**Kick-off: slow right-angle gearmotor**

Builders of small conveyors and mixers need a drive that slides onto the machine's shaft and turns it slowly, without chains or couplings. We will build a three-phase gearmotor: motor and gearbox in one unit, with a hollow output at right angles to the motor.

**Volume and price.** 6,000 a year. It is a mid-priced catalogue product, and buyers compare prices.

**Performance**
- 10 to 13 rpm at the output, in either direction.
- At least 160 Nm, running continuously.
- 6,270 N radial load, taken at the middle of the output bore.
- 6,000 hours at full torque before a gearbox bearing is due.
- 400 V, 50 Hz, and changeable on site to 230 V three-phase.
- It need not hold a load when switched off.

**Surroundings.** Halls at up to 40 °C that are hosed down: IP55. Fingers must not reach moving parts of the drive itself.

**Room and mass.** Within 480 mm along the motor, 180 mm wide and 225 mm high, cable gland included. At most 18 kg, so that one fitter can lift it.

**Must fit**
- Output: bore 25 H7, 112 mm long, with an 8 mm DIN 6885 keyway.
- Base: 72 mm below the output axis, M8 bolts on 100 x 85 mm.
- Either side: face 53 mm from the middle, 80 mm spigot, eight M8 threads on a 95 mm circle.
- Motor joint: IEC frame 71, B5 flange (160 mm flange, 110 mm spigot, four holes on 130 mm), shaft end 14 x 30 mm. Dealers want to take the motor off without opening the output gearing.

**Our shop.** We are a drive maker with a light-alloy foundry, a machine shop and a winding room. The gear shop has only ordinary hobs for spur and helical gears, and we cannot grind threads. Assembly is by hand, with presses and an oven.

## Design

**How much motor the load needs**

At 11.4 rpm, 160 Nm is 191 W. A slow right-angle gearbox may lose 40%, so the motor must give about 320 W. The next standard size is 370 W. A four-pole motor of that size runs at about 1,370 rpm and gives 370 / 143.5 = 2.58 Nm. The ratio has to be near 120.

**Getting 120:1 round a corner**

A bevel and helical gearbox would waste less power, but it needs matched bevel pairs, which take special cutting machines. A worm turns the corner in one mesh, and its wheel needs only one more hob. A single-start worm doing all 120:1 would need 120 teeth on the wheel. At 63 mm centres that leaves a module of (126 - 25.5) / 120 = 0.84, a third of what I want for this torque.

I split the ratio: a 24/72 helical pair gives 3:1 and a 40-tooth wheel of module 2.5 gives 40:1. The output turns at 1,370 / 120 = 11.4 rpm.

The worm turns at 457 rpm. With an assumed 61% efficiency in the worm box and 2.5% lost before it, the output is 2.58 x 3 x 0.975 x 40 x 0.61 = about 184 Nm. The wheel's pitch diameter is 100.5 mm, so tooth force and worm thrust are both 184 / 0.0502 = 3.7 kN. I size the parts for that.

**Keeping the height down**

The worm lies above the wheel, 135 mm over the base. The helical pair offsets the motor by 50 mm. With the motor above the worm, the terminal lid would stand at about 293 mm. I put the motor below, on an axis 85 mm up. Its 160 mm flange then clears the base plane by 5 mm, and the highest point is the pre-stage flange at 202.5 mm.

**Worm, wheel and their bearings**

The worm is 42CrMo4, turned and nitrided. Without a quench the thread stays true, so it needs polishing but no thread grinding. Two 30205 taper roller bearings take the thrust, one against a circlip and the other through a picked spacer to the input flange. The worse bearing sees about 0.4 x 1.3 + 1.6 x 3.7 = 6.4 kN. Against a rating near 31 kN that gives about 7,000 hours.

Only the teeth need bronze. A CuSn12 rim is shrunk and keyed on a cast-iron hub, which saves bronze over a solid wheel. The hub has the 25 mm bore, relieved to 27 mm between two 36 mm lands. The customer's key should span both lands.

Two 6009 bearings carry the hub. Half the radial load plus the tooth forces is about 5.2 kN on the worse one, well under its static rating of about 14 kN. Picked shims centre the wheel under the worm.

The hub's turning ends lie flush with the side spigots, where a finger could touch them. A dished guard of 1 mm sheet steel therefore stands 1.5 mm off each end, on four M3 screws in the spigot. The customer's key stands 15.5 mm from the axis, so the guard's opening is 32.5 mm across. That leaves 3.75 mm round the shaft, too narrow for a fingertip to reach the hub 2.5 mm behind. A shoulder on the driven shaft may be up to 30 mm across. Four 4 mm holes drain hose water before it stands at the seal lip.

A closed guard is to lie in the box for a hub end where no shaft comes out, but it isn't in the model yet. It is to go on the same four screws in place of the open one, have the same drain holes and be 20 mm deep, to clear the shaft's end screw.

**A pre-stage that comes apart**

The gear shaft plugs into a keyed 14 mm socket in the worm. Pre-stage and motor therefore come off together at four M6 nuts, and the worm box stays shut. The motor alone comes off at four M8 nuts.

The pinion is 27.8 mm across its tips. A bonded sleeve gives the oil seal a 30 mm track, so the pinion passes through the seal at assembly. The 90 mm gear case covers the places of the upper two motor bolts' heads. Those bolts slide in from the sides along T-slots, which also stop the heads from turning.

Gear and pinion are 20MnCr5, hobbed and case hardened. Shafts are C45, turned and ground.

**The motor**

The stator core is 106 mm across and 70 mm long with 24 slots, stamped from 0.5 mm sheet. The air gap is 0.3 mm, so each shield has its bearing seat concentric with its register. A hot aluminium frame outgrows the steel core, so a 4 mm pin locks the core.

The rotor cage is die cast in A380, the alloy we already melt. It conducts less well than pure aluminium, so the bars are large. Straight radial blades let the polypropylene fan work in both directions. Six terminal studs and three links give star for 400 V or delta for 230 V.

**Castings at 6,000 a year**

Ten housings, covers and lids are die cast in A380. Iron would be about 2.6 times as heavy, and this volume pays for dies. The process asks for draft, even walls, cored-out thick flanges and 0.6 mm of stock on machined faces. The casing has cooling grooves round its edge. Powder coating keeps clear of the fits.

The fan cowl and hub guards are drawn from sheet steel, the rating plate is stamped and the gaskets are die cut. Bearings, lip seals, O-rings, shims, keys, circlips, fasteners, terminal board and gland are bought.

**Order of assembly**

1. Shrink the rim on the hub, fit its bearings, put the wheel in from the side and close the output cover.
2. Press the drive-side bearing's cone on the worm, pass the worm in at a slant over the wheel and lower it into the throat. Add the drive-side cup, the far bearing, circlip, spacer and input flange, then cap, seals and hub guards.
3. Shrink the wound stator into the frame and pin it. Add flange shield, rotor, rear shield, fan, cowl and terminal box, then sleeve and pinion.
4. Bolt the pre-stage housing to the motor, roll the gear into mesh and close the stage cover.
5. Plug the gear shaft into the worm and tighten the four nuts. Fill with 0.36 L and 0.07 L of synthetic oil, by volume.

**Check against the brief**

- **Speed:** met. 11.4 rpm loaded and at most 12.5 rpm idle, within 10 to 13 rpm; swapping two supply wires reverses it.
- **Torque:** to be tested. 184 Nm rests on the assumed efficiency; 160 Nm needs 53% in the worm box.
- **Radial load:** bearings met, with 5.2 kN on a static rating of about 14 kN. The casing's feet are to be tested: a sideways 6,270 N with full torque pulls about (451 + 184) / 0.1 / 2 = 3.2 kN on a bolt, through a 7 mm wall. The wall's bending stress must be worked out first.
- **Bearing life:** about 7,000 hours by calculation against 6,000, to be tested. The worm's bearings are the shortest-lived.
- **Supply:** met by moving the links. Star gives each winding 400 / 1.73 = 231 V, and delta 230 V.
- **Holding:** none needed. The 5.6 degree lead angle must not be trusted to hold a load.
- **40 °C, continuous:** to be tested. At full torque the gearing sheds 370 - 220 = 150 W. The winding's temperature is open too, and must be measured with the oil's.
- **IP55:** to be tested. Joints have gaskets, O-rings or close spigots, and shafts have lip seals.
- **Fingers:** met at the fan, with 8 mm grille openings against a 12 mm test finger, and at a hub end with a shaft, where the hub guards leave 3.75 mm round it. The installer must put the closed guard on a free hub end, and must guard the driven shaft itself. The model still lacks the closed guard, so a free hub end is not met until that is drawn.
- **Size:** met, 436 x 160 x 203 mm within 480 x 180 x 225 mm.
- **Mass:** met, 16.22 kg of the 18 kg allowed.
- **Output, base and side faces:** met. The bore is 25 H7 and 112 mm long with an 8 mm keyway, the base lies 72 mm down with holes on 100 x 85 mm, and the faces lie 53 mm out with 80 mm spigots and eight M8 threads on 95 mm. A machine wall bolted to a side face must end within 84 mm of the output axis toward the motor, because the flanges beyond stand out past that face. Its 80 mm bore must stay clear for 7 mm from the face, past the hub guard's screw heads. For a shallower recess the guard comes off, and the wall must cover the hub end itself.
- **Motor joint:** flange (160 mm, spigot 110 mm, four holes on 130 mm) and shaft end (14 x 30 mm) met. A dealer's stock motor still needs the sleeve, the pinion and a shorter key, because its own key would run under the sleeve.
- **6,000 a year:** missed with today's tools. Without a worm hob the wheel teeth are milled, at an estimated 170 minutes each, or 17,000 machine hours a year. A hob must be bought before series production.
- **Price:** not costed. Parts, dies and labour must be added up and set against rival prices before release.

design.py (build123d, millimetres) builds the pieces and their assembly, and ends with product, the parts list, where each made piece names the folder of its shop programs. Part 1 of 3:

FILE: design.py
"""Worm gearmotor: a 0.37 kW frame 71 motor, a 3:1 helical pre-stage and a 40:1 worm box of size 063."""
from collections import namedtuple
from math import acos, atan2, copysign, cos, degrees, hypot, pi, radians, sin, sqrt, tan

from build123d import *


# Shop allowances and fits
DRAFT, DEEP_DRAFT, POCKET_DRAFT, FACE_DRAFT = 1.5, 1, 3, 0.6
STOCK, EDGE, WALL, THIN_WALL = 0.6, 0.5, 4.5, 3.5
SLIP, SNUG, TIGHT, SHRINK, GLUE_GAP = 0.04, 0.02, 0.01, 0.1, 0.03
RIM_BAND = [0, 0.02]  # limits on the wheel rim's seat: the bronze still grips when hot
LEAD_IN, CORD_LEAD, JACKET_LEAD, LIP_ANGLE, LIP_LEAD = 20, 2, 1, 30, 2.5  # cones that lead O-rings and seals in
PITCH = {3: 0.5, 4: 0.7, 5: 0.8, 6: 1, 8: 1.25, 10: 1, 20: 1.5}
CORE = {3: 2.5, 4: 3.3, 5: 4.2, 6: 5, 8: 6.8, 10: 9, 20: 18.5}
CLEAR = {3: 3.4, 4: 4.5, 5: 5.5, 6: 6.6, 8: 9}
COUNTERBORE = {5: 10, 6: 11}

# Standard parts: ISO 15 bearings, DIN 3760 lip seals, DIN 471 and 472 circlips, DIN 988 shims, DIN 6885 keys
Ring = namedtuple("Ring", "bore d w")
Key = namedtuple("Key", "w h length in_shaft in_hub")
OUT_BEARING, WORM_BEARING = Ring(45, 75, 16), Ring(25, 52, 16.25)
CONE_W, CONE_RIB_D, CUP_W, CUP_BORE, CUP_ANGLE = 15, 37, 13, 41.1, 14  # the worm's 30205 taper roller bearings
MOTOR_BEARING, STAGE_BEARING, PILOT_BEARING = Ring(17, 40, 12), Ring(15, 35, 11), Ring(12, 28, 8)
OUT_SEAL = Ring(45, 65, 8)
WORM_SEAL, SHAFT_SEAL, SLEEVE_SEAL, MOTOR_SEAL = Ring(25, 52, 7), Ring(15, 26, 7), Ring(30, 42, 7), Ring(17, 30, 7)
BORE_CLIP, SHAFT_CLIP, GEAR_CLIP = Ring(46, 55, 2), Ring(13.4, 18, 1), Ring(15.2, 20, 1)
BORE_GROOVE_W, SHAFT_GROOVE_W, CAP_W, SEAL_LEDGE, WAVE_WASHER = 2.15, 1.1, 7, 2, Ring(30.5, 39, 1)
# Shims are drawn at their mean thickness and picked at assembly: they set each shaft's end play and centre the wheel under the worm.
SPACER, OUT_SHIM, STAGE_SHIM, SHIM_PLAY = Ring(42, 52, 1), Ring(60, 75, 0.5), Ring(25, 35, 0.5), 0.3
WASHER, LOCK_WASHER = Ring(6.4, 12, 1.6), Ring(4.3, 8, 0.5)
SPRING_WASHER, TERMINAL_WASHER, STATOR_PIN = Ring(4.3, 9, 0.5), Ring(4.3, 9, 0.8), Ring(2.4, 4, 16)
SHORT_KEY, LONG_KEY, RIM_KEY = Key(5, 5, 12, 3, 2.3), Key(5, 5, 20, 3, 2.3), Key(8, 7, 22, 4, 3.3)
CORD, CORD_GROOVE_W, CORD_GROOVE_DEPTH = 2, 2.65, 1.55  # O-rings
SQUARE_NUT = Ring(5, 8, 4)
HEX = {4: (7, 2.8, 3.2), 5: (8, 3.5, 4.7), 6: (10, 4, 5.2), 8: (13, 5.3, 6.8)}  # across flats, head, nut
PAN = {3: (5.6, 2.4), 4: (8, 3.1)}
PLUG_M, PLUG_LENGTH, PLUG_HEAD_D, PLUG_HEAD_H, PLUG_SEAT_D, PLUG_BOSS_D = 10, 8, 14, 3, 16, 18  # DIN 908
GLAND_M, GLAND_AF, GLAND_THREAD, GLAND_COLLAR, GLAND_H, GLAND_BORE, BLANK_H = 20, 24, 8, 3, 24, 11, 4

# Gearing
Gear = namedtuple("Gear", "module teeth helix shift w backlash")
WORM_CENTRES, STAGE_CENTRES = 63, 50
HELIX, LEAD_ANGLE, PRESSURE_ANGLE, TOOTH_CHAMFER = 16.26, 5.62, 20, 1
PINION, GEAR = Gear(1, 24, HELIX, 0.4, 15, 0.1), Gear(1, 72, -HELIX, -0.4, 13, 0.11)
WHEEL, WHEEL_D = Gear(2.5, 40, LEAD_ANGLE, 0, 24, 0.2), 107
WORM_LEAD = pi * WHEEL.module / cos(radians(LEAD_ANGLE))
WORM_D = 2 * WORM_CENTRES - WHEEL.teeth * WORM_LEAD / pi
WORM_TIP_D, WORM_ROOT_D = WORM_D + 2 * WHEEL.module, WORM_D - 2.5 * WHEEL.module
HOB_R, THROAT_R = WORM_D / 2 + 1.25 * WHEEL.module, WORM_D / 2 - WHEEL.module
WORM_ROOT_W = WORM_LEAD / 2 - 2.5 * WHEEL.module * tan(radians(PRESSURE_ANGLE))

# Casing, about the output axis (z), with the worm along x: worm box 063
CASE_HALF, CASE_TOP, CASE_SIDE, RIM, PAD, PAD_H, CASE_CORNER = 72, 102, 51.5, 7, 38, 0.7, 3
FOOT_HOLE, FOOT_X, FOOT_Z, FOOT_UPPER = 8.5, 50, 42.5, 80
FLOOR_Z, RIB_TOP, RIB_W, RIB_YS, TOP_RIB_Y, TOP_RIB_LENGTH = 21.5, 38, 3, (43, 53, 63), 73, 73
RIB_ROOT_X, RIB_ROOT_Y = 31.5, 50.5  # fills the sharp corner between rib and drum
TABLET_W, TABLET_H, TABLET_TOP = 50, 14, 31
WINDOW_X, WINDOW_Y, WINDOW_W, WINDOW_H = 41.5, -62, 17, 4
STUB_D, STUB_Y, STUB_END = 8, 25, -56
DRUM_D, DRUM_BORE, M6_BOSS_D, BRIDGE_W = 121, 112, 12, 7
BARREL_D, TUNNEL_D, FAR_BOSS_D, FAR_BOSS_X, NEAR_BOSS_D, NEAR_BOSS_X = 56, 48, 61, -38, 62, 44
GROOVE_W, GROOVE_PITCH, GROOVE_DEPTH = 7, 9, 42  # cooling grooves round the edge
EAR_CIRCLE, EAR_R, EAR_W, EAR_X, CASE_BOSS_D, FACE_WEB_W = 67, 39, 15, 50.5, 20, 11
FAR_BEARING_X, CAP_X, SEAT_END, PLUG_Y, PLUG_SINK = -60, -70.5, 43, 20, 3.5

# Side faces and output cover: worm box 063, spigot 80 h8, eight M8 on 95
FACE_Z, SPIGOT_Z, SPIGOT_D, FACE_CIRCLE, FACE_THREAD = 53, 56, 80, 95, 14
LOBE_R, LOBE_ANGLE, VALLEY_R, VALLEY_ANGLE, PIP_D = 55.5, 6, 47.5, 17, 8.5
LOBE_POCKET = [(41.5, 6.5), (48.5, 6.5), (42.7, 13.5), (39.7, 13.5)]
ARC_R, ARC_W, ARC_SPAN, ARC_FLOOR = 36.2, 2.6, 72, 49.5  # the hub guard's screws stand between the arcs
GUARD, GUARD_RISE, GUARD_STEP_D, GUARD_THREAD = Ring(32.5, SPIGOT_D - 2 * EDGE, 1), 1.5, 65, 5.5
GUARD_DRAIN, GUARD_DRAIN_CIRCLE = 4, 55
BUTTON_D, BUTTON_DIP_D, BUTTON_DIP = 16.5, 9, 4
OUT_BEARING_Z, OUT_SEAL_Z, SIDE_WALL_Z, FACE_BOSS_D = 30, 47.5, 40.5, 15
COVER_SEAT_Z, COVER_RING_Z, COVER_TOP_Z, COVER_D, COVER_CIRCLE, COVER_ROOM_D = 40, 43, 45, 136, 124, 138
WING_TIP, WING_ROOT, WING_CORNER = 28.5, 34.5, 4
COVER_THREAD, COVER_CORD_Z, END_PLAY = 11, 34, 0.1

# Worm wheel and hollow output: bore 25 H7 with a DIN 6885 keyway 8 wide
OUT_BORE, OUT_LAND, OUT_RELIEF_D, OUT_RAMP, KEYWAY_ANGLE = 25, 36, 27, 3, -18
HUB_SHOULDER_D, RIM_BORE, HUB_COLLAR_D, HUB_COLLAR_W = 52, 70, 78, 5

# Worm, along z from the middle of its thread
THREAD_END, NECK_END, NECK_D, WORM_END, WORM_TILT = 22, 38, 19, 90, 3.5
SHAFT_D, SHAFT_LENGTH, SOCKET_DEPTH, SOCKET_KEYWAY, SOCKET_RELIEF_D = 14, 30, 33, 27, 19.5  # IEC 71 shaft end
SOCKET_D = SHAFT_D + SLIP  # 14 E8: the gear shaft floats in it on its own bearings

# Input flange, from the casing's end: IEC B14 pattern, spigot 80, four M6 on 100
FLANGE_D, FLANGE_CIRCLE, FLANGE_BACK, FLANGE_FACE, FLANGE_ROUND, B14_SPIGOT = 120, 100, 12, 23, 3, 3
FLANGE_NECK_D, FLANGE_EAR_R, GUSSET_R, GUSSET_Z, NOTCH_W, NOTCH_DEPTH = 66, 44, 52, 4, 9.5, 4.5
FLANGE_SPIGOT, FLANGE_CORD_Z, WORM_SEAL_Z, FLANGE_SCREW_Z, EAR_THREAD = 7, -5.2, 4, 13.5, 13
FLANGE_PARTING, FLANGE_POCKET_Z, BOLT_BOSS_D, FLANGE_STUD, FLANGE_STUD_IN = 15.5, 17, 16, 27, 10

# Pre-stage cover, from the input flange's face
STAGE_D, STAGE_CIRCLE, STAGE_ANGLES, STAGE_COVER_T = 135, 120, (63, 17, -51), 11
STAGE_BORE, STAGE_SPIGOT, STAGE_CORD_Z, STAGE_SCREW_Z = 82, 8, 13.5, 6.5
STAGE_BEARING_Z, STAGE_SEAL_Z, STAGE_WEB_Z, STAGE_POCKET_Z = 8, -1, 1.5, 5.5

# Pre-stage housing, about the gear's axis from the cover's face: IEC 71 B5 bell
HOUSING_LENGTH, HOUSING_FLANGE_T, HOUSING_BACK = 44, 9, 33.5
GEAR_CASE_D, GEAR_CASE_END, PINION_CASE_D, PINION_CASE_END, CASE_ROUND = 90, 35, 49, 2, 5
WEB_Y, WEB_HALF, WEB_T, KEEL = -25, 62, 3.5, [(-68, 9), (-103, 17), (-113, 34), (-68, 34)]
SLOT_W, SLOT_HEAD_W, SLOT_SEAT, SLOT_END = 8.5, 13.5, 39, 43.5  # the T-slot keeps an M8 head from turning
GEAR_ROOM_END, PILOT_Z, PILOT_RELIEF_D, PINION_ROOM_D, PINION_ROOM_END = 31.5, 28.5, 22, 39, 5.5
STAGE_PLUG_X, STAGE_PLUG_Y, STAGE_PLUG_Z = 48, -12, 21
B5_D, B5_CIRCLE, B5_SPIGOT_D, B5_SPIGOT, B5_RECESS, B5_HOLE = 160, 130, 110, 3.5, 4, 10
B5_RECESS_D = B5_SPIGOT_D + SLIP  # 110 F7
B5_POCKET_R, B5_POCKET_W, SLOT_LEAD_X, HOUSING_WEB_Z = 67, 17, 50, 38.5
B5_POCKETS = [(-31, 54), (61, 58), (157, 54), (239, 62)]  # start and span; the motor flange's ribs shut them off from the T-slots

# Gear shaft, from the input flange's face; sleeve and end washer on the motor shaft
GEAR_Z, GEAR_BORE, COLLAR_D = 24, 16, 20
SLEEVE, END_WASHER, END_THREAD, UNDERCUT_D, UNDERCUT_W = Ring(SHAFT_D + GLUE_GAP, 30, 15.5), Ring(5.5, 20, 3.5), 12, 13.6, 2

# Motor shields: IEC 71 B5 flange
BODY_D, B5_T, SHIELD_LENGTH, LUG_R, LUG_W, LUG_GAP, TIE_R = 114, 9, 31, 69.1, 15, 1.5, 62
SHIELD_D, SHIELD_ROOT_R = 113, 0.8  # the M8 nuts turn clear of body and fillet
SHIELD_SPIGOT, SHIELD_ROOM_D, SHIELD_SCREW_Z, FRONT_SEAL_Z, FRONT_BEARING_Z = 4, 103, 23, 2.5, 10.5
REAR_T, REAR_LUG_T, REAR_HUB_END, REAR_SEAL_Z = 12, 10, 19, 10

# Motor frame, from its middle
FRAME_HALF, FIN_R, FIN_OFFSETS, FIN_W, FIN_LENGTH, FIN_CORNER = 57.5, 67.5, (11, 20, 29, 38), 2.5, 102, 6
CLAW_R, CLAW_START, CLAW_END, NUT_SEAT, NUT_ROOM_W, NUT_ROOM_LENGTH = 67, 41, 55.5, 50, 8.8, 5.6
MOUNT_X, MOUNT_Y, MOUNT_Z, MOUNT_W, MOUNT_TOP, MOUNT_THREAD = 58, 41, 24, 20.5, 47, 9
HOLLOW_X, HOLLOW_LENGTH, HOLLOW_W, HOLLOW_PITCH, HOLLOW_FLOOR = 47.5, 15, 4.5, 12.5, 31.5  # the pads are cored out
PLATE_W, PLATE_H, PLATE_T, PLATE_CORNER, PLATE_HOLES, PLATE_BOSS_D = 71, 37, 0.61, 2, 61, 8
STAND_W, STAND_Z, STAND_TOP, STAND_CORNER, BOX_SCREWS = 64, -20.5, 67, 5, 52
LEAD_HOLE_W, LEAD_HOLE_CORNER, LEAD_HOLE_X, LEAD_HOLE_Z, EARTH_TOP, PIN_DEPTH = 13, 3.5, 14.5, -41.5, 72, 3

# Stator, rotor and fan
STATOR_D, STATOR_BORE, STACK, AIR_GAP, SLOTS, BARS, SKEW = 106, 65, 70, 0.3, 24, 18, 15
ROTOR_D = STATOR_BORE - 2 * AIR_GAP
SLOT_MOUTH, SLOT = 2.2, [(33.8, -2.4), (45, -3.8), (45, 3.8), (33.8, 2.4)]
COIL_SIDE = [(35.2, -2.5), *SLOT[1:3], (35.2, 2.5)]  # leaves room for the slot's wedge
BAR = [(18, -0.8), (31.6, -3), (31.6, 3), (18, 0.8)]  # the thin bridge over each bar lets little flux past it
COIL_HEAD, END_RING, COIL_GAP = Ring(67, 94, 19), Ring(30, 64, 8.5), 2
ROTOR_BORE, ROTOR_SHAFT_D, ROTOR_COLLAR_D, ROTOR_COLLAR_W = 23, 22, 26, 4
FAN_Z, FAN_HUB, FAN_D, FAN_T, FAN_H, BLADES, TAIL = 168, Ring(SHAFT_D - SLIP, 23, 18), 120, 2.5, 30, 8, 4

# Fan cowl, from its rim
COWL_X, COWL_T, COWL_RIM_D, COWL_D, COWL_END_D = 285, 0.76, 140, 136.5, 104
COWL_STEP, COWL_STEP_W, COWL_SHOULDER, COWL_LENGTH, COWL_SCREW_Z, COWL_ROUND = 22, 4, 62, 79, 15, 5
GRILLE_HOLE, GRILLE_PITCH, GRILLE_R = 8, 10.5, 42

# Terminal box, from its underside: two M20 x 1.5 entries
BOX_W, BOX_H, BOX_WALL, BOX_CORNER, BOX_CHAMFER, BAND_H = 78, 28.5, 3, 6, 3.5, 2
GASKET_T, GASKET_GAP, GASKET_CORNER = 1.5, 1.2, 13.5
GROMMET_D, GROMMET_PITCH, GROMMET_Y = 4, 6, 12  # they hold the leads off the edge of the frame's window
LID_W, LID_T, LID_H, CROWN_W, CROWN_CORNER, LID_SCREWS, BOSS_D, M4_THREAD = 80, 4, 10.5, 67, 9, 68, 9, 9
ENTRY_X, ENTRY_Z, ENTRY_SEAT, ENTRY_SEAT_D, ENTRY_WALL, ENTRY_PAD_W = 15, 15.5, 38, 25, 6, 58
EARTH_OUTLET_D, BOARD_X, BOARD_Z, BOARD_SINK = 12, 6, 8, 5.5
LEAD_OUTLET_D, OUTLET_ROUND, DUCT_LENGTH, DUCT_DEPTH, DUCT_SLOPE = 15, 1.5, 42, 1, 45
BOARD_W, BOARD_LENGTH, BOARD_T, STUD_PITCH, STUD_H, STUD_COLLAR, LINK_W, LINK_T = 32, 50, 10, 18, 14, 2.5, 8, 0.8
# A first nut clamps each lead's ring on its stud's collar; links and supply lie between that nut and a second one.
# The three links lie along one row for 400 V star, and go across the rows for 230 V delta.
RING_T, NUT_LAYERS, LINK_SIDES = 0.8, (1, 1, 1, 3, 3, 1), (1, -1, -1)
LINK_Z = STUD_COLLAR + RING_T + HEX[4][2]

# Stator leads, in two glass-fibre sleeves, to the studs of IEC 60034-8: U1 V1 W1 in the row by the gland, W2 U2 V2 opposite them
LEAD_WIRE, PHASE_AMPS, BUNDLE_D, WELD_D, WELD_ASIDE = "0.5 mm2 {} silicone 600 V", 1.11, 4.5, 2.5, 4
LACE_ANGLE, LACE_STEP, WELD_RUN, WINDOW_RUN = 30, 30, 25, 31  # degrees from the top, and free lengths
LACED_RUN = radians(LACE_STEP) * (COIL_HEAD.d + BUNDLE_D) / 2
# A lead's ring points along its angle; its length from the fork lets the ring lift off the stud, and the slack lies at its bow.
Lead = namedtuple("Lead", "net colour angle length bow")
PHASE_STARTS = [Lead("U1", "brown", 135, 38, (-20, 4, 24)), Lead("V1", "black", 135, 29, (-24, 18, 22)),
                Lead("W1", "grey", 135, 30, (-22, 28, 21))]
PHASE_ENDS = [Lead("W2", "orange", -30, 46, (29, -19, 10)), Lead("U2", "red", -30, 40, (30, -9, 11)),
              Lead("V2", "white", 30, 46, (29, 19, 10))]
# A sleeve ends at its fork: that of the starts above the gasket, that of the ends in the duct under the board.
Bundle = namedtuple("Bundle", "name leads length via fork along")
BUNDLES = [Bundle("Phase starts", PHASE_STARTS, 13, [], (-26, 15, 12), (0, 0, 1)),
           Bundle("Phase ends", PHASE_ENDS, 45, [(-16, 6, 7), (-8, 1, 5)], (16, 0, 5), (1, 0, 0))]

# Places in the product
OUT_Z = CASE_HALF
WORM_Z = OUT_Z + WORM_CENTRES
MOTOR_Z = WORM_Z - STAGE_CENTRES
BORE_CLIP_X = FAR_BEARING_X - BORE_CLIP.w
NEAR_BEARING_X = CASE_HALF - FLANGE_SPIGOT - END_PLAY / 2 - SPACER.w - WORM_BEARING.w
STAGE_X = CASE_HALF + FLANGE_FACE
HOUSING_X = STAGE_X + STAGE_COVER_T
MOTOR_X = HOUSING_X + HOUSING_LENGTH
FRAME_X = MOTOR_X + SHIELD_LENGTH + FRAME_HALF
REAR_X = FRAME_X + FRAME_HALF
PLATE_R = sqrt(FIN_R**2 - FIN_OFFSETS[0] ** 2)
STACK_Z = FRAME_X - MOTOR_X - STACK / 2
REAR_BEARING_Z = REAR_X - MOTOR_X - SHIELD_SPIGOT
SHAFT_END = FAN_Z + FAN_HUB.w + TAIL
OUT_FLOOR = OUT_BEARING_Z + OUT_BEARING.w + OUT_SHIM.w + END_PLAY / 2
STAGE_FLOOR = STAGE_BEARING_Z - STAGE_SHIM.w - END_PLAY
REAR_FLOOR = MOTOR_BEARING.w + WAVE_WASHER.w - SHIELD_SPIGOT
PILOT_START = STAGE_COVER_T + PILOT_Z
RECESS_Z = HOUSING_LENGTH - B5_RECESS
COWL_TAP_Z = COWL_X + COWL_SCREW_Z - REAR_X
GEAR_SHAFT_KEYS = [(SHAFT_D, LONG_KEY, -B14_SPIGOT - SHAFT_LENGTH / 2), (GEAR_BORE, SHORT_KEY, GEAR_Z + GEAR.w / 2)]
# The pinion's key is shorter than an IEC motor's, which runs on under the sleeve
MOTOR_SHAFT_KEYS = [(SHAFT_D, SHORT_KEY, z) for z in (-SLEEVE.w - EDGE - SHORT_KEY.length / 2, FAN_Z + FAN_HUB.w / 2)]
UP, DOWN = (Align.CENTER, Align.CENTER, Align.MIN), (Align.CENTER, Align.CENTER, Align.MAX)
FLIP = Rot(Y=180)
SIDES = [Rot(Z=90 * k) * Rot(X=-90) for k in range(4)]  # z outward: top, front, bottom, back


def polar(d, angles):
    return [(d / 2 * cos(radians(a)), d / 2 * sin(radians(a))) for a in angles]


def circle_of(d, count, start=0):
    return polar(d, [start + 360 * k / count for k in range(count)])


def square_of(side):
    return circle_of(side * sqrt(2), 4, 45)


def at(points, z=0):
    return [Pos(x, y, z) for x, y in points]


# Hole patterns
FACE_HOLES, COVER_HOLES = circle_of(FACE_CIRCLE, 8), circle_of(COVER_CIRCLE, 8, 22.5)
GUARD_HOLES = circle_of(2 * ARC_R, 4, 45)
EAR_HOLES, FLANGE_HOLES = circle_of(EAR_CIRCLE, 4), circle_of(FLANGE_CIRCLE, 4, 45)
STAGE_HOLES = polar(STAGE_CIRCLE, [*STAGE_ANGLES, *(180 - a for a in reversed(STAGE_ANGLES))])
B5_HOLES, TIE_HOLES = circle_of(B5_CIRCLE, 4, 45), circle_of(2 * TIE_R, 4)
MOTOR_HOLES = [(x, y - STAGE_CENTRES) for x, y in B5_HOLES]
FOOT_HOLES = [(x, z) for x in (-FOOT_X, FOOT_X) for z in (-FOOT_Z, FOOT_Z)]
END_HOLES = [(y, z) for y in (-FOOT_X, FOOT_UPPER) for z in (-FOOT_Z, FOOT_Z)]
MOUNT_HOLES = [(x, y) for x in (-MOUNT_Y, MOUNT_Y) for y in (-MOUNT_Z, MOUNT_Z)]
PLATE_SCREWS = [(0, -PLATE_HOLES / 2), (0, PLATE_HOLES / 2)]
EARTH_OUTLET, LEAD_OUTLET = ((LEAD_HOLE_Z - STAND_Z, y) for y in (-LEAD_HOLE_X, LEAD_HOLE_X))
GROMMETS = [(LEAD_OUTLET[0] + side * GROMMET_PITCH / 2, GROMMET_Y) for side in (-1, 1)]
GASKET_HOLES = [(EARTH_OUTLET_D, EARTH_OUTLET), *((GROMMET_D, place) for place in GROMMETS)]
BOARD_HOLES = [(BOARD_X, -STUD_PITCH / 2), (BOARD_X, STUD_PITCH / 2)]
STUDS = [(BOARD_X + side * STUD_PITCH / 2, k * STUD_PITCH) for side in (-1, 1) for k in (-1, 0, 1)]
GRILLE = [(p.position.X, p.position.Y) for p in GridLocations(GRILLE_PITCH, GRILLE_PITCH, 8, 8) if p.position.length < GRILLE_R]


def stepped(start, *steps, sealed=()):
    """Outline (diameter, z) of a shaft from its (diameter, end) steps: corners chamfered, low steps ramped, sealed ends coned."""
    def corner(d, other, z, way):
        if d < other:
            return [(d, z)]
        if z in sealed:
            return [(d - 2 * lean(LIP_LEAD, LIP_ANGLE), z), (d, z + way * LIP_LEAD)]
        return [(d - 2 * EDGE, z), (d, z + way * EDGE)] if d - other > 3 * EDGE else [(d, z + way * 3 * EDGE)]

    outline, sizes = [], [0, *(d for d, _ in steps), 0]
    for before, (d, end), after in zip(sizes, steps, sizes[2:]):
        outline += corner(d, before, start, 1) + corner(d, after, end, -1)[::-1]
        start = end
    return outline


def spigot(d, tip, root, face_d):
    """Outline of a chamfered spigot and the face round it."""
    return [(d - 2 * EDGE, tip), (d, tip + copysign(EDGE, root - tip)), (d, root), (face_d, root)]


def seat(d, mouth, floor):
    """Outline of a chamfered bore."""
    return [(d + 2 * EDGE, mouth), (d, mouth + copysign(EDGE, floor - mouth)), (d, floor)]


def lead_in(d, mouth, floor, length):
    """Outline of a bore that takes rubber, with a shallow cone at its mouth."""
    return [(d + 2 * lean(length, LEAD_IN), mouth), (d, mouth + copysign(length, floor - mouth)), (d, floor)]


def sealed_seat(bearing, seal, mouth, floor, ledge, end):
    """Outline of a bearing's bore and, behind it, a seal's bore with the ledge that the seal is pressed against."""
    opening = seal.d - 2 * SEAL_LEDGE
    return [*seat(bearing.d, mouth, floor), *lead_in(seal.d, floor, ledge, JACKET_LEAD), (opening, ledge), (opening, end)]


def tip_d(gear):
    return gear.module * (gear.teeth / cos(radians(gear.helix)) + 2 + 2 * gear.shift)


def lean(depth, draft=FACE_DRAFT):
    """How far a drafted face falls away at this depth from the die's parting."""
    return abs(depth) * tan(radians(draft))


# Machined outlines
SIDE_SPIGOT = spigot(SPIGOT_D - SNUG, SPIGOT_Z, FACE_Z, DRUM_D)
SIDE_SEAT = [*seat(OUT_BEARING.d, OUT_BEARING_Z, OUT_FLOOR), (OUT_SEAL.d, OUT_FLOOR), (OUT_SEAL.d, SPIGOT_Z - STOCK)]
SEAL_LEAD = lead_in(OUT_SEAL.d, SPIGOT_Z, FACE_Z, JACKET_LEAD)
COVER_SPIGOT = spigot(DRUM_BORE - SLIP, OUT_BEARING_Z, COVER_SEAT_Z, COVER_ROOM_D)
FLANGE_PILOT = spigot(WORM_BEARING.d - SNUG, -FLANGE_SPIGOT, 0, FLANGE_CIRCLE)
FLANGE_SEAT = seat(SPIGOT_D, FLANGE_FACE, FLANGE_FACE - B14_SPIGOT - EDGE)
FLANGE_SEAT += lead_in(WORM_SEAL.d, FLANGE_SEAT[-1][1], WORM_SEAL_Z, JACKET_LEAD)
STAGE_PILOT = spigot(SPIGOT_D - SNUG, -B14_SPIGOT, 0, STAGE_D + 2)
STAGE_REGISTER = spigot(STAGE_BORE - SNUG, STAGE_COVER_T + STAGE_SPIGOT, STAGE_COVER_T, STAGE_D + 2)
STAGE_SEAT = sealed_seat(STAGE_BEARING, SHAFT_SEAL, STAGE_COVER_T + STAGE_SPIGOT, STAGE_FLOOR, STAGE_SEAL_Z, -B14_SPIGOT - 1)
B5_PILOT = spigot(B5_SPIGOT_D - SNUG, -B5_SPIGOT, 0, B5_D + 2)
FRONT_REGISTER = spigot(STATOR_D - SLIP, SHIELD_LENGTH + SHIELD_SPIGOT, SHIELD_LENGTH, BODY_D + 2)
FRONT_SEAT = sealed_seat(MOTOR_BEARING, MOTOR_SEAL, FRONT_BEARING_Z + MOTOR_BEARING.w, FRONT_BEARING_Z, FRONT_SEAL_Z, -1)
REAR_REGISTER = spigot(STATOR_D - SLIP, -SHIELD_SPIGOT, 0, 2 * LUG_R)
REAR_SEAT = sealed_seat(MOTOR_BEARING, MOTOR_SEAL, -SHIELD_SPIGOT, REAR_FLOOR, REAR_SEAL_Z + MOTOR_SEAL.w, REAR_HUB_END + 1)
STATOR_SEAT = seat(STATOR_D, FRAME_HALF, -STACK / 2)
SHIELD_SEAT = seat(STATOR_D, -FRAME_HALF, SHIELD_SPIGOT + EDGE - FRAME_HALF)
SLEEVE_OUTLINE = stepped(0, (SLEEVE.d, SLEEVE.w), sealed=[0])
WORM_OUTLINE = stepped(
    FAR_BEARING_X, (WORM_BEARING.bore + TIGHT, FAR_BEARING_X + WORM_BEARING.w), (WORM_TIP_D, -NECK_END), (NECK_D, -THREAD_END),
    (WORM_TIP_D, THREAD_END), (NECK_D, NECK_END), (WORM_TIP_D, NEAR_BEARING_X), (WORM_BEARING.bore + TIGHT, WORM_END), sealed=[WORM_END])
SOCKET_RELIEF = [(SOCKET_RELIEF_D, WORM_END - SOCKET_KEYWAY), (SOCKET_RELIEF_D, WORM_END - SHAFT_LENGTH - 1), (SOCKET_D, WORM_END - SOCKET_DEPTH)]
HUB_OUTLINE = stepped(
    -SPIGOT_Z, (OUT_BEARING.bore + TIGHT, -OUT_BEARING_Z), (HUB_SHOULDER_D, -WHEEL.w / 2 - HUB_COLLAR_W), (HUB_COLLAR_D, -WHEEL.w / 2),
    (RIM_BORE + SHRINK, WHEEL.w / 2), (HUB_SHOULDER_D, OUT_BEARING_Z), (OUT_BEARING.bore + TIGHT, SPIGOT_Z), sealed=[-SPIGOT_Z, SPIGOT_Z])
HUB_RELIEF = [(OUT_BORE, SPIGOT_Z - OUT_LAND), (OUT_RELIEF_D, SPIGOT_Z - OUT_LAND - OUT_RAMP)]
HUB_RELIEF += [(d, -z) for d, z in reversed(HUB_RELIEF)]
GEAR_SHAFT_OUTLINE = stepped(
    -B14_SPIGOT - SHAFT_LENGTH, (SHAFT_D - SNUG, -B14_SPIGOT), (STAGE_BEARING.bore + TIGHT, STAGE_BEARING_Z + STAGE_BEARING.w),
    (COLLAR_D, GEAR_Z), (GEAR_BORE + 2 * TIGHT, PILOT_START), (PILOT_BEARING.bore + TIGHT, PILOT_START + PILOT_BEARING.w))
MOTOR_SHAFT_OUTLINE = stepped(
    -SHAFT_LENGTH, (SHAFT_D, 0), (MOTOR_BEARING.bore + TIGHT, FRONT_BEARING_Z + MOTOR_BEARING.w),
    (ROTOR_SHAFT_D, STACK_Z - ROTOR_COLLAR_W), (ROTOR_COLLAR_D, STACK_Z), (ROTOR_BORE + SHRINK / 2, STACK_Z + STACK),
    (ROTOR_SHAFT_D, REAR_BEARING_Z), (MOTOR_BEARING.bore + TIGHT, FAN_Z), (SHAFT_D, SHAFT_END))


# Features, each added to the part that is being built
def revolved(outline, mode=Mode.ADD):
    """Revolves (diameter, z) or (diameter, z, corner radius) points about z."""
    with BuildPart() as body:
        with BuildSketch(Plane.XZ) as section:
            Polygon(*[(p[0] / 2, p[1]) for p in outline], align=None)
            for d, z, radius in (p for p in outline if len(p) == 3):
                fillet(section.vertices().sort_by_distance((d / 2, z, 0))[0], radius)
        revolve(axis=Axis.Z)
    add(body.part, mode=mode)


def turned(outline, mode=Mode.ADD):
    """All that lies between an outline and the axis."""
    revolved([(0, outline[0][1]), *outline, (0, outline[-1][1])], mode)


def bored(outline):
    turned(outline, Mode.SUBTRACT)


def faced(outline):
    """Takes the casting's stock off a spigot and its face."""
    tip, (face_d, root) = outline[0][1], outline[-1]
    beyond = tip + copysign(2 * STOCK, tip - root)
    turned([*outline, (face_d, beyond)], Mode.SUBTRACT)


def tube(bore, d, start, end, mode=Mode.ADD):
    revolved([(bore, start), (d, start), (d, end), (bore, end)], mode)


def drafted(sketch, start, end, mode=Mode.ADD, draft=DRAFT):
    """Extrudes a sketch from z = start to z = end, narrowing by the draft."""
    with BuildPart() as prisms:
        for face in sketch.faces():
            prism = Solid.extrude(face, (0, 0, end - start))
            walls = [f for f in prism.faces() if abs(f.normal_at().Z) < 0.5]
            add(prism.draft(walls, Plane.XY, copysign(draft, end - start)))
    add(Pos(Z=start) * prisms.part, mode=mode)


def boss(d, start, end, mode=Mode.ADD, draft=DRAFT, radius=None):
    """A round boss, d across at z = start, narrowing to a rounded or square end."""
    small = d - 2 * lean(end - start, draft)
    turned([(d, start), (small, end, radius) if radius else (small, end)], mode)


def cored(d, start, end, draft=DRAFT, radius=None):
    boss(d, start, end, Mode.SUBTRACT, draft, radius)


def cored_seat(bearing, seal, mouth, floor, ledge, end):
    """The cast hole for a sealed seat."""
    stock = copysign(STOCK, mouth - end)
    cored(bearing.d - 2 * STOCK, mouth, floor + stock)
    cored(seal.d - 2 * STOCK, floor + stock, ledge + stock)
    cored(seal.d - 2 * (SEAL_LEDGE + STOCK), ledge + stock, end)


def pilot(d, start, end):
    """The cored lead of a hole that is drilled to d."""
    cored(d - STOCK, start, end)


def ring_pocket(inner, outer, mouth, floor):
    slope = 2 * lean(floor - mouth, POCKET_DRAFT)
    revolved([(inner, mouth), (inner + slope, floor, 1), (outer - slope, floor, 1), (outer, mouth)], Mode.SUBTRACT)


def rect(w, h, radius=0):
    with BuildSketch() as sketch:
        RectangleRounded(w, h, radius) if radius else Rectangle(w, h)
    return sketch.sketch


def arc_pockets(r, w, arcs, mouth, floor):
    with BuildSketch() as sketch:
        for start, span in arcs:
            SlotArc(Edge.make_circle(r, start_angle=start, end_angle=start + span), w)
    drafted(sketch.sketch, mouth, floor, Mode.SUBTRACT, POCKET_DRAFT)


def ears(reach, w):
    """Sketch of four round-ended ears on the axes."""
    with BuildSketch() as sketch:
        for angle in (0, 90):
            SlotOverall(2 * reach, w, rotation=angle)
    return sketch.sketch


def drilled(d, depth):
    Cylinder(d / 2, depth, align=DOWN, mode=Mode.SUBTRACT)


def drill_depth(m, thread):
    return thread + 3 * PITCH[m]


def tapped(m, thread):
    drilled(m, thread)
    drilled(CORE[m], drill_depth(m, thread))


def cord_groove(bore, z):
    tube(bore - 2 * CORD_GROOVE_DEPTH, bore, z, z + CORD_GROOVE_W, Mode.SUBTRACT)


def keyway(bore, key, start, end):
    with Locations((0, 0, start)):
        Box(bore / 2 + key.in_hub, key.w, end - start, align=(Align.MIN, Align.CENTER, Align.MIN), mode=Mode.SUBTRACT)


def key_place(d, key, z):
    return Pos(d / 2 - key.in_shaft, 0, z) * Rot(Y=90)


def keyseats(keys):
    add([key_place(d, key, z) * make_key(key) for d, key, z in keys], mode=Mode.SUBTRACT)


def through_bore(d, start, end):
    """Outline of a bore that is chamfered at both ends."""
    return [(d + 2 * EDGE, start), (d, start + EDGE), (d, end - EDGE), (d + 2 * EDGE, end)]


def twist(gear):
    """Degrees that the teeth turn over the face width."""
    return degrees(2 * gear.w * sin(radians(gear.helix)) / (gear.module * gear.teeth))


# Worm box
def side_wall():
    """The bearing wall with its lobed mounting face, as cast on both cover and casing."""
    with BuildPart() as wall:
        boss(DRUM_BORE, SIDE_WALL_Z, COVER_RING_Z)
        with BuildSketch(mode=Mode.PRIVATE) as lobes:
            corners = [(VALLEY_R, -VALLEY_ANGLE), (LOBE_R, -LOBE_ANGLE), (LOBE_R, LOBE_ANGLE), (VALLEY_R, VALLEY_ANGLE)]
            Polygon(*[polar(2 * r, [45 * k + a])[0] for k in range(8) for r, a in corners], align=None)
        drafted(lobes.sketch, COVER_RING_Z, FACE_Z + STOCK)
        with Locations(circle_of(FACE_CIRCLE, 8, 22.5)):
            boss(PIP_D, COVER_RING_Z, FACE_Z + STOCK)
        with BuildSketch(mode=Mode.PRIVATE) as pockets:
            Polygon(*LOBE_POCKET, align=None)
            Polygon(*[(x, -y) for x, y in reversed(LOBE_POCKET)], align=None)
            fillet(pockets.vertices(), 1)
        with PolarLocations(0, 8):
            drafted(pockets.sketch, FACE_Z + STOCK, COVER_TOP_Z + 1, Mode.SUBTRACT, POCKET_DRAFT)
        boss(SPIGOT_D + 2 * STOCK, FACE_Z, SPIGOT_Z + STOCK)
        arc_pockets(ARC_R, ARC_W, [(90 * k - ARC_SPAN / 2, ARC_SPAN) for k in range(4)], SPIGOT_Z + STOCK, ARC_FLOOR)
        boss(OUT_BEARING.d + 2 * WALL, SIDE_WALL_Z, OUT_BEARING_Z)
        with PolarLocations(DRUM_BORE / 2 - RIB_W, 8):
            drafted(rect(WALL, FACE_WEB_W), SIDE_WALL_Z, OUT_BEARING_Z + 1)
        with Locations(FACE_HOLES):
            boss(FACE_BOSS_D, SIDE_WALL_Z, OUT_BEARING_Z + 1)
            pilot(CORE[8], FACE_Z + STOCK, FACE_Z - drill_depth(8, FACE_THREAD) + STOCK)
        cored(OUT_BEARING.d - 2 * STOCK, OUT_BEARING_Z, OUT_FLOOR - STOCK)
        cored(OUT_SEAL.d - 2 * STOCK, COVER_TOP_Z, SPIGOT_Z + STOCK)
    return wall.part


def add_side_wall(place):
    Hole(SPIGOT_D / 2)
    with Locations(place), Locations(at(FACE_HOLES, FACE_Z)):
        drilled(CORE[8], FACE_THREAD)
    add(place * side_wall())


def machine_side():
    faced(SIDE_SPIGOT)
    bored(SIDE_SEAT)
    bored(SEAL_LEAD)
    with Locations(at(GUARD_HOLES, SPIGOT_Z)):
        tapped(3, GUARD_THREAD)
    with Locations(at(FACE_HOLES, FACE_Z)):
        tapped(8, FACE_THREAD)


WORM_AXIS = Pos(Y=WORM_CENTRES) * Rot(Y=90)
PLUG_PLACE = Pos(PLUG_SINK - CASE_HALF, PLUG_Y) * Rot(Y=-90)
CASE_HEIGHT, CASE_MIDDLE = CASE_TOP + CASE_HALF, (CASE_TOP - CASE_HALF) / 2


def casing_casting():
    end = CASE_HALF + STOCK
    with BuildPart() as casting:
        with BuildSketch() as outline:
            with Locations((0, CASE_MIDDLE)):
                RectangleRounded(2 * (CASE_HALF - PAD_H), CASE_HEIGHT - 2 * PAD_H, CASE_CORNER)
                with GridLocations(2 * end - PAD, CASE_HEIGHT + 2 * STOCK - PAD, 2, 2):
                    Rectangle(PAD, PAD)
            fillet(outline.vertices().sort_by_distance((0, CASE_MIDDLE, 0))[-4:], CASE_CORNER)
        extrude(amount=CASE_SIDE, both=True)
        for side, reach in zip(SIDES, (CASE_TOP + STOCK, end, end, end)):
            with Locations(side), GridLocations(0, GROOVE_PITCH, 1, 4):
                drafted(rect(2 * CASE_HEIGHT, GROOVE_W), reach, reach - GROOVE_DEPTH, Mode.SUBTRACT)
        for way in (1, -1):
            with Locations((0, CASE_MIDDLE)):
                drafted(rect(2 * (CASE_HALF - RIM), CASE_HEIGHT - 2 * RIM, 0.8), way * CASE_SIDE, way * FLOOR_Z, Mode.SUBTRACT, DEEP_DRAFT)
            with Locations([(x, WINDOW_Y) for x in (-WINDOW_X, WINDOW_X)]):
                drafted(rect(WINDOW_W, WINDOW_H, 1), way * FLOOR_Z, way * 1.5 * GROOVE_PITCH, Mode.SUBTRACT, POCKET_DRAFT)
            with Locations([(0, y) for y in RIB_YS]):
                drafted(rect(2 * CASE_HALF - RIM, RIB_W), way * FLOOR_Z, way * RIB_TOP)
            with Locations([(x, RIB_ROOT_Y) for x in (-RIB_ROOT_X, RIB_ROOT_X)]):
                drafted(rect(RIM, RIM), way * FLOOR_Z, way * RIB_TOP)
            with Locations((0, TOP_RIB_Y)):
                drafted(rect(TOP_RIB_LENGTH, RIB_W, 1), way * FLOOR_Z, way * RIB_TOP)
            with Locations((0, WORM_CENTRES)):
                drafted(rect(TABLET_W, TABLET_H, TABLET_H / 3), way * FLOOR_Z, way * TABLET_TOP)
        boss(DRUM_D + 1, 0, COVER_SEAT_Z + STOCK, draft=DEEP_DRAFT)
        boss(DRUM_D + 1, 0, -COVER_TOP_Z, draft=POCKET_DRAFT, radius=CASE_CORNER)
        with Locations(COVER_HOLES):
            boss(M6_BOSS_D, FLOOR_Z, COVER_SEAT_Z + STOCK)
        with PolarLocations(CASE_HALF - M6_BOSS_D, 3, 180, 270), GridLocations(0, 2 * COVER_HOLES[0][1], 1, 2):
            drafted(rect(M6_BOSS_D + 2, BRIDGE_W), FLOOR_Z, COVER_SEAT_Z + STOCK)
        with Locations(WORM_AXIS):
            turned([(FAR_BOSS_D - 1, -end), (FAR_BOSS_D, FAR_BOSS_X - 1), (BARREL_D, FAR_BOSS_X),
                    (BARREL_D, NEAR_BOSS_X - 1), (NEAR_BOSS_D, NEAR_BOSS_X), (NEAR_BOSS_D - 1, end)])
            drafted(ears(EAR_R, EAR_W), EAR_X, end)
            drafted(rect(CASE_BOSS_D, 2 * EAR_R, RIM), EAR_X, end)
            for holes, floor in ((EAR_HOLES[:3], EAR_X + 2), (EAR_HOLES[3:], EAR_X - 1.5)):
                with Locations(holes):
                    cored(CORE[6] - EDGE, end, floor, FACE_DRAFT)
            with GridLocations(2 * FLOOR_Z, 2 * STUB_Y, 2, 2):
                boss(STUB_D, RIM - end, STUB_END, radius=CASE_CORNER)
        with Locations(PLUG_PLACE):
            boss(CASE_BOSS_D, -PLUG_Y, PLUG_SINK + STOCK)
            pilot(CORE[PLUG_M], PLUG_SINK + STOCK, 2 - 2 * PLUG_LENGTH)
        with Locations(COVER_HOLES):
            pilot(CORE[6], COVER_SEAT_Z + STOCK, COVER_SEAT_Z - drill_depth(6, COVER_THREAD))
        cored(DRUM_BORE - 2 * STOCK, COVER_SEAT_Z + STOCK, -SIDE_WALL_Z, DEEP_DRAFT)
        add_side_wall(FLIP)
        with Locations(WORM_AXIS, WORM_AXIS * FLIP):
            cored(WORM_BEARING.d - 2 * STOCK, end, SEAT_END + STOCK, DEEP_DRAFT)
            cored(TUNNEL_D, SEAT_END + STOCK, 0, DEEP_DRAFT)
    return casting.part


def make_casing():
    with BuildPart() as casing:
        add(casing_casting())
        with Locations((0, CASE_MIDDLE)):
            Box(2 * CASE_HALF, CASE_HEIGHT, CASE_HEIGHT, mode=Mode.INTERSECT)
        with Locations(FLIP):
            machine_side()
        tube(0, COVER_ROOM_D, COVER_SEAT_Z, CASE_SIDE, Mode.SUBTRACT)
        bored(lead_in(DRUM_BORE, COVER_SEAT_Z, OUT_BEARING_Z - 1, CORD_LEAD))
        with Locations(at(COVER_HOLES, COVER_SEAT_Z)):
            tapped(6, COVER_THREAD)
        with Locations(WORM_AXIS, WORM_AXIS * FLIP):
            bored(lead_in(WORM_BEARING.d, CASE_HALF, SEAT_END, CORD_LEAD))
        with Locations(WORM_AXIS):
            tube(0, BORE_CLIP.d, BORE_CLIP_X, BORE_CLIP_X + BORE_GROOVE_W, Mode.SUBTRACT)
            with Locations(at(EAR_HOLES, CASE_HALF)):
                tapped(6, EAR_THREAD)
        with Locations(PLUG_PLACE):
            tube(0, PLUG_SEAT_D, 0, PLUG_SINK, Mode.SUBTRACT)
            drilled(PLUG_M, PLUG_LENGTH + 2)
            drilled(CORE[PLUG_M], 3 * PLUG_LENGTH)
        with Locations(SIDES[0] * Pos(Z=CASE_TOP), SIDES[2] * Pos(Z=CASE_HALF)), Locations(FOOT_HOLES):
            drilled(FOOT_HOLE, RIM + 1)
        with Locations(SIDES[1] * Pos(Z=CASE_HALF)), Locations(END_HOLES):
            drilled(FOOT_HOLE, RIM + 1)
    return casing.part


def output_cover_casting():
    with BuildPart() as casting:
        with BuildSketch(mode=Mode.PRIVATE) as wings:
            with PolarLocations(0, 4):
                Polygon((SPIGOT_D / 2, -WING_ROOT), (COVER_D / 2, -WING_TIP), (COVER_D, 0),
                        (COVER_D / 2, WING_TIP), (SPIGOT_D / 2, WING_ROOT), align=None)
            Circle(COVER_D / 2, mode=Mode.INTERSECT)
            fillet(wings.vertices().sort_by_distance((0, 0, 0)).filter_by(lambda v: abs(v.X * v.Y) > 1)[-8:], WING_CORNER)
        drafted(wings.sketch, COVER_SEAT_Z - STOCK, COVER_TOP_Z)
        boss(DRUM_D, COVER_SEAT_Z - STOCK, COVER_RING_Z)
        boss(DRUM_BORE + 2 * STOCK, COVER_SEAT_Z - STOCK, OUT_BEARING_Z - STOCK)
        cored(DRUM_BORE - 2 * WALL, OUT_BEARING_Z - STOCK, COVER_RING_Z)
        add_side_wall(Pos())
        with Locations(polar(FACE_CIRCLE, [-22.5])):
            boss(BUTTON_D, COVER_RING_Z, FACE_Z + STOCK)
            cored(BUTTON_DIP_D, FACE_Z + STOCK, FACE_Z - BUTTON_DIP, POCKET_DRAFT)
    return casting.part


def make_output_cover():
    with BuildPart() as cover:
        add(output_cover_casting())
        faced(COVER_SPIGOT)
        cord_groove(DRUM_BORE, COVER_CORD_Z)
        machine_side()
        with Locations(at(COVER_HOLES, COVER_TOP_Z)):
            drilled(CLEAR[6], COVER_TOP_Z - COVER_SEAT_Z)
    return cover.part


def input_flange_casting():
    face, floor, tip = FLANGE_FACE + STOCK, FLANGE_FACE - B14_SPIGOT, -FLANGE_SPIGOT - STOCK
    with BuildPart() as casting:
        boss(FLANGE_D, FLANGE_PARTING, face)
        boss(FLANGE_D, FLANGE_PARTING, FLANGE_BACK, radius=FLANGE_ROUND)
        boss(FLANGE_NECK_D, FLANGE_BACK, -STOCK)
        drafted(ears(FLANGE_EAR_R, EAR_W), FLANGE_BACK, -STOCK)
        with BuildPart(mode=Mode.PRIVATE) as gussets:
            drafted(ears(FLANGE_D / 2, RIB_W), FLANGE_BACK, GUSSET_Z)
            turned([(2 * GUSSET_R, FLANGE_BACK), (2 * FLANGE_EAR_R - 2, GUSSET_Z)], Mode.INTERSECT)
        add(gussets.part)
        boss(WORM_BEARING.d + 2 * STOCK, -STOCK, tip)
        cored(SPIGOT_D - 2 * STOCK, face, floor)
        cored(WORM_SEAL.d - 2 * STOCK, floor, WORM_SEAL_Z + STOCK)
        cored(SPACER.bore, WORM_SEAL_Z + STOCK, tip)
        ring_pocket(SPIGOT_D + 2 * RIB_W, FLANGE_D - 2 * WALL, face, FLANGE_POCKET_Z)
        with Locations(FLANGE_HOLES):
            boss(BOLT_BOSS_D, FLANGE_POCKET_Z, face)
            pilot(CLEAR[6], face, FLANGE_BACK + 2)
        with Locations(EAR_HOLES):
            pilot(COUNTERBORE[6], floor, FLANGE_SCREW_Z + STOCK)
            pilot(CLEAR[6], FLANGE_SCREW_Z + STOCK, 2)
        with GridLocations(FLANGE_D, 0, 2, 1):
            drafted(rect(2 * NOTCH_W, NOTCH_W), face, FLANGE_FACE - NOTCH_DEPTH, Mode.SUBTRACT, POCKET_DRAFT)
    return casting.part


def make_input_flange():
    with BuildPart() as flange:
        add(input_flange_casting())
        split(bisect_by=Plane.XY.offset(FLANGE_FACE), keep=Keep.BOTTOM)
        faced(FLANGE_PILOT)
        cord_groove(WORM_BEARING.d, FLANGE_CORD_Z)
        bored(FLANGE_SEAT)
        with Locations(at(EAR_HOLES, FLANGE_FACE)):
            CounterBoreHole(CLEAR[6] / 2, COUNTERBORE[6] / 2, FLANGE_FACE - FLANGE_SCREW_Z)
        with Locations(FLANGE_HOLES):
            Hole(CLEAR[6] / 2)
    return flange.part

def make_worm():
    depth = (WORM_TIP_D - WORM_ROOT_D) / 2 + EDGE
    mouth = WORM_ROOT_W + 2 * depth * tan(radians(PRESSURE_ANGLE))
    with BuildPart() as turn:
        with BuildSketch(Plane.XZ), Locations((WORM_ROOT_D / 2, 0)):
            Polygon((0, -WORM_ROOT_W / 2), (depth, -mouth / 2), (depth, mouth / 2), (0, WORM_ROOT_W / 2), align=None)
        sweep(path=Edge.make_helix(WORM_LEAD, WORM_LEAD, WORM_D / 2), is_frenet=True)
    with BuildPart() as worm:
        turned(WORM_OUTLINE)
        for k in range(-4, 4):
            add(Pos(Z=k * WORM_LEAD) * Rot(Z=-90) * turn.part, mode=Mode.SUBTRACT)
        bored(seat(SOCKET_D, WORM_END, WORM_END - SOCKET_DEPTH))
        bored(SOCKET_RELIEF)
        keyway(SHAFT_D, LONG_KEY, WORM_END - SOCKET_KEYWAY, WORM_END)
    return worm.part


def make_gear(gear=GEAR, bore=GEAR_BORE):
    """A keyed helical gear from z = 0; its involute teeth are chamfered to slide into mesh."""
    helix, pressure = radians(gear.helix), radians(PRESSURE_ANGLE)
    pitch_r, tip_r = gear.module * gear.teeth / cos(helix) / 2, tip_d(gear) / 2
    root_r = tip_r - 2.25 * gear.module
    base_r = pitch_r / sqrt(1 + (tan(pressure) / cos(helix)) ** 2)
    thickness = gear.module * (pi / 2 + 2 * gear.shift * tan(pressure)) / cos(helix) - gear.backlash

    def involute(r):
        angle = acos(min(1, base_r / r))
        return tan(angle) - angle

    def flank(tooth, side):
        radii = [root_r + (tip_r - root_r) * k / 5 for k in range(6)]
        halves = [degrees(thickness / (2 * pitch_r) + involute(pitch_r) - involute(r)) for r in radii]
        return [polar(2 * r, [360 * tooth / gear.teeth + side * half])[0] for r, half in zip(radii, halves)]

    with BuildPart() as wheel:
        with BuildSketch(mode=Mode.PRIVATE) as section:
            with BuildLine():
                for tooth in range(gear.teeth):
                    rising, falling = flank(tooth, -1), flank(tooth, 1)
                    Spline(*rising)
                    Line(rising[-1], falling[-1])
                    Spline(*reversed(falling))
                    Line(falling[0], flank(tooth + 1, -1)[0])
            make_face()
        add(Solid.extrude_linear_with_rotation(section.face(), (0, 0, 0), (0, 0, gear.w), twist(gear)))
        small, large, reach = 2 * (tip_r - TOOTH_CHAMFER), 2 * (tip_r + TOOTH_CHAMFER), 2 * TOOTH_CHAMFER
        turned([(small, 0), (large, reach), (large, gear.w - reach), (small, gear.w)], Mode.INTERSECT)
        bored(through_bore(bore, 0, gear.w))
        keyway(bore, SHORT_KEY, 0, gear.w)
    return wheel.part


def make_pinion():
    return make_gear(PINION, SHAFT_D)


def wheel_flank(r, z, side):
    """The point of a tooth gap's flank that the worm's thread sweeps out at radius r, z from the wheel's middle."""
    reach = acos(min(1, (WORM_CENTRES - sqrt(HOB_R**2 - z**2)) / r))

    def swept(turn):
        below = WORM_CENTRES - r * cos(turn)
        half_thread = WORM_LEAD / 4 + WHEEL.backlash / 2 + (WORM_D / 2 - hypot(below, z)) * tan(radians(PRESSURE_ANGLE))
        along = WORM_LEAD * atan2(z, below) / (2 * pi) + side * half_thread
        return turn + (along - r * sin(turn)) / (WORM_CENTRES - WORM_D / 2)

    angle = side * max(side * swept(reach * k / 40) for k in range(-40, 41))
    return r * cos(angle), r * sin(angle), z


def make_wheel_rim():
    """A throated worm wheel about its middle plane."""
    sections = []
    for z in ((WHEEL.w + EDGE) * k / 8 for k in range(-4, 5)):
        root = WORM_CENTRES - sqrt(HOB_R**2 - z**2)
        radii = [root + (WHEEL_D / 2 + EDGE - root) * (k / 7) ** 2 for k in range(8)]
        rising, falling = ([wheel_flank(r, z, side) for r in radii] for side in (-1, 1))
        with BuildLine() as section:
            Spline(*rising)
            Line(rising[-1], falling[-1])
            Spline(*reversed(falling))
            Line(falling[0], rising[0])
        sections.append(section.wire())
    with BuildPart() as rim:
        Cylinder(WHEEL_D / 2, WHEEL.w)
        Torus(WORM_CENTRES, THROAT_R, mode=Mode.SUBTRACT)
        with PolarLocations(0, WHEEL.teeth, 180 / WHEEL.teeth):
            add(Solid.make_loft(sections), mode=Mode.SUBTRACT)
        bored(through_bore(RIM_BORE, -WHEEL.w / 2, WHEEL.w / 2))
        keyway(RIM_BORE, RIM_KEY, -WHEEL.w / 2, WHEEL.w / 2)
    return rim.part


def make_wheel_hub():
    with BuildPart() as hub:
        turned(HUB_OUTLINE)
        bored(through_bore(OUT_BORE, -SPIGOT_Z, SPIGOT_Z))
        bored(HUB_RELIEF)
        keyway(OUT_BORE, RIM_KEY, -SPIGOT_Z, SPIGOT_Z)
        keyseats([(RIM_BORE, RIM_KEY, 0)])
    return hub.part


def make_hub_guard():
    """A ring of sheet steel, dished to stand clear of the hub's turning end."""
    bore, d, w = GUARD
    step_d, kink = GUARD_STEP_D - 2 * GUARD_RISE, 2 * w * tan(radians(22.5))
    with BuildPart() as guard:
        revolved([(d, 0), (d, w), (GUARD_STEP_D + kink, w, EDGE), (step_d + kink, GUARD_RISE + w, EDGE + w),
                  (bore, GUARD_RISE + w), (bore, GUARD_RISE), (step_d, GUARD_RISE, EDGE), (GUARD_STEP_D, 0, EDGE + w)])
        with Locations(GUARD_HOLES):
            Hole(CLEAR[3] / 2)
        with Locations(circle_of(GUARD_DRAIN_CIRCLE, 4)):
            Hole(GUARD_DRAIN / 2)
    return guard.part


def make_ring(ring):
    with BuildPart() as part:
        tube(ring.bore, ring.d, 0, ring.w)
    return part.part


# Pre-stage
def stage_cover_casting():
    face, tip, back = STAGE_COVER_T + STOCK, STAGE_COVER_T + STAGE_SPIGOT + STOCK, -B14_SPIGOT - STOCK
    with BuildPart() as casting:
        boss(STAGE_D, face, -STOCK, radius=2)
        boss(SPIGOT_D + 2 * STOCK, -STOCK, back)
        boss(STAGE_BORE + 2 * STOCK, face, tip)
        cored(STAGE_BORE - 2 * THIN_WALL, tip, STAGE_WEB_Z, radius=1.5)
        boss(STAGE_BEARING.d + 2 * THIN_WALL, 0, tip)
        cored_seat(STAGE_BEARING, SHAFT_SEAL, tip, STAGE_FLOOR, STAGE_SEAL_Z, back)
        ring_pocket(STAGE_BORE + 2 * RIB_W, STAGE_D - 2 * WALL, face, STAGE_POCKET_Z)
        with Locations(FLANGE_HOLES):
            boss(M6_BOSS_D + 1, STAGE_POCKET_Z, face)
            pilot(CORE[6], -STOCK, STAGE_COVER_T - 2)
        with Locations(STAGE_HOLES):
            boss(M6_BOSS_D + 2, STAGE_POCKET_Z, face)
            pilot(COUNTERBORE[6], -STOCK, STAGE_SCREW_Z - STOCK)
    return casting.part


def make_stage_cover():
    with BuildPart() as cover:
        add(stage_cover_casting())
        faced(STAGE_PILOT)
        faced(STAGE_REGISTER)
        cord_groove(STAGE_BORE, STAGE_CORD_Z)
        bored(STAGE_SEAT)
        with Locations(FLANGE_HOLES):
            Hole(6 / 2)
        with Locations(FLIP), Locations(STAGE_HOLES):
            CounterBoreHole(CLEAR[6] / 2, COUNTERBORE[6] / 2, STAGE_SCREW_Z)
    return cover.part


PINION_AXIS = Pos(Y=-STAGE_CENTRES)
STAGE_PLUG_PLACE = Pos(STAGE_PLUG_X, STAGE_PLUG_Y, STAGE_PLUG_Z) * Rot(Y=90)
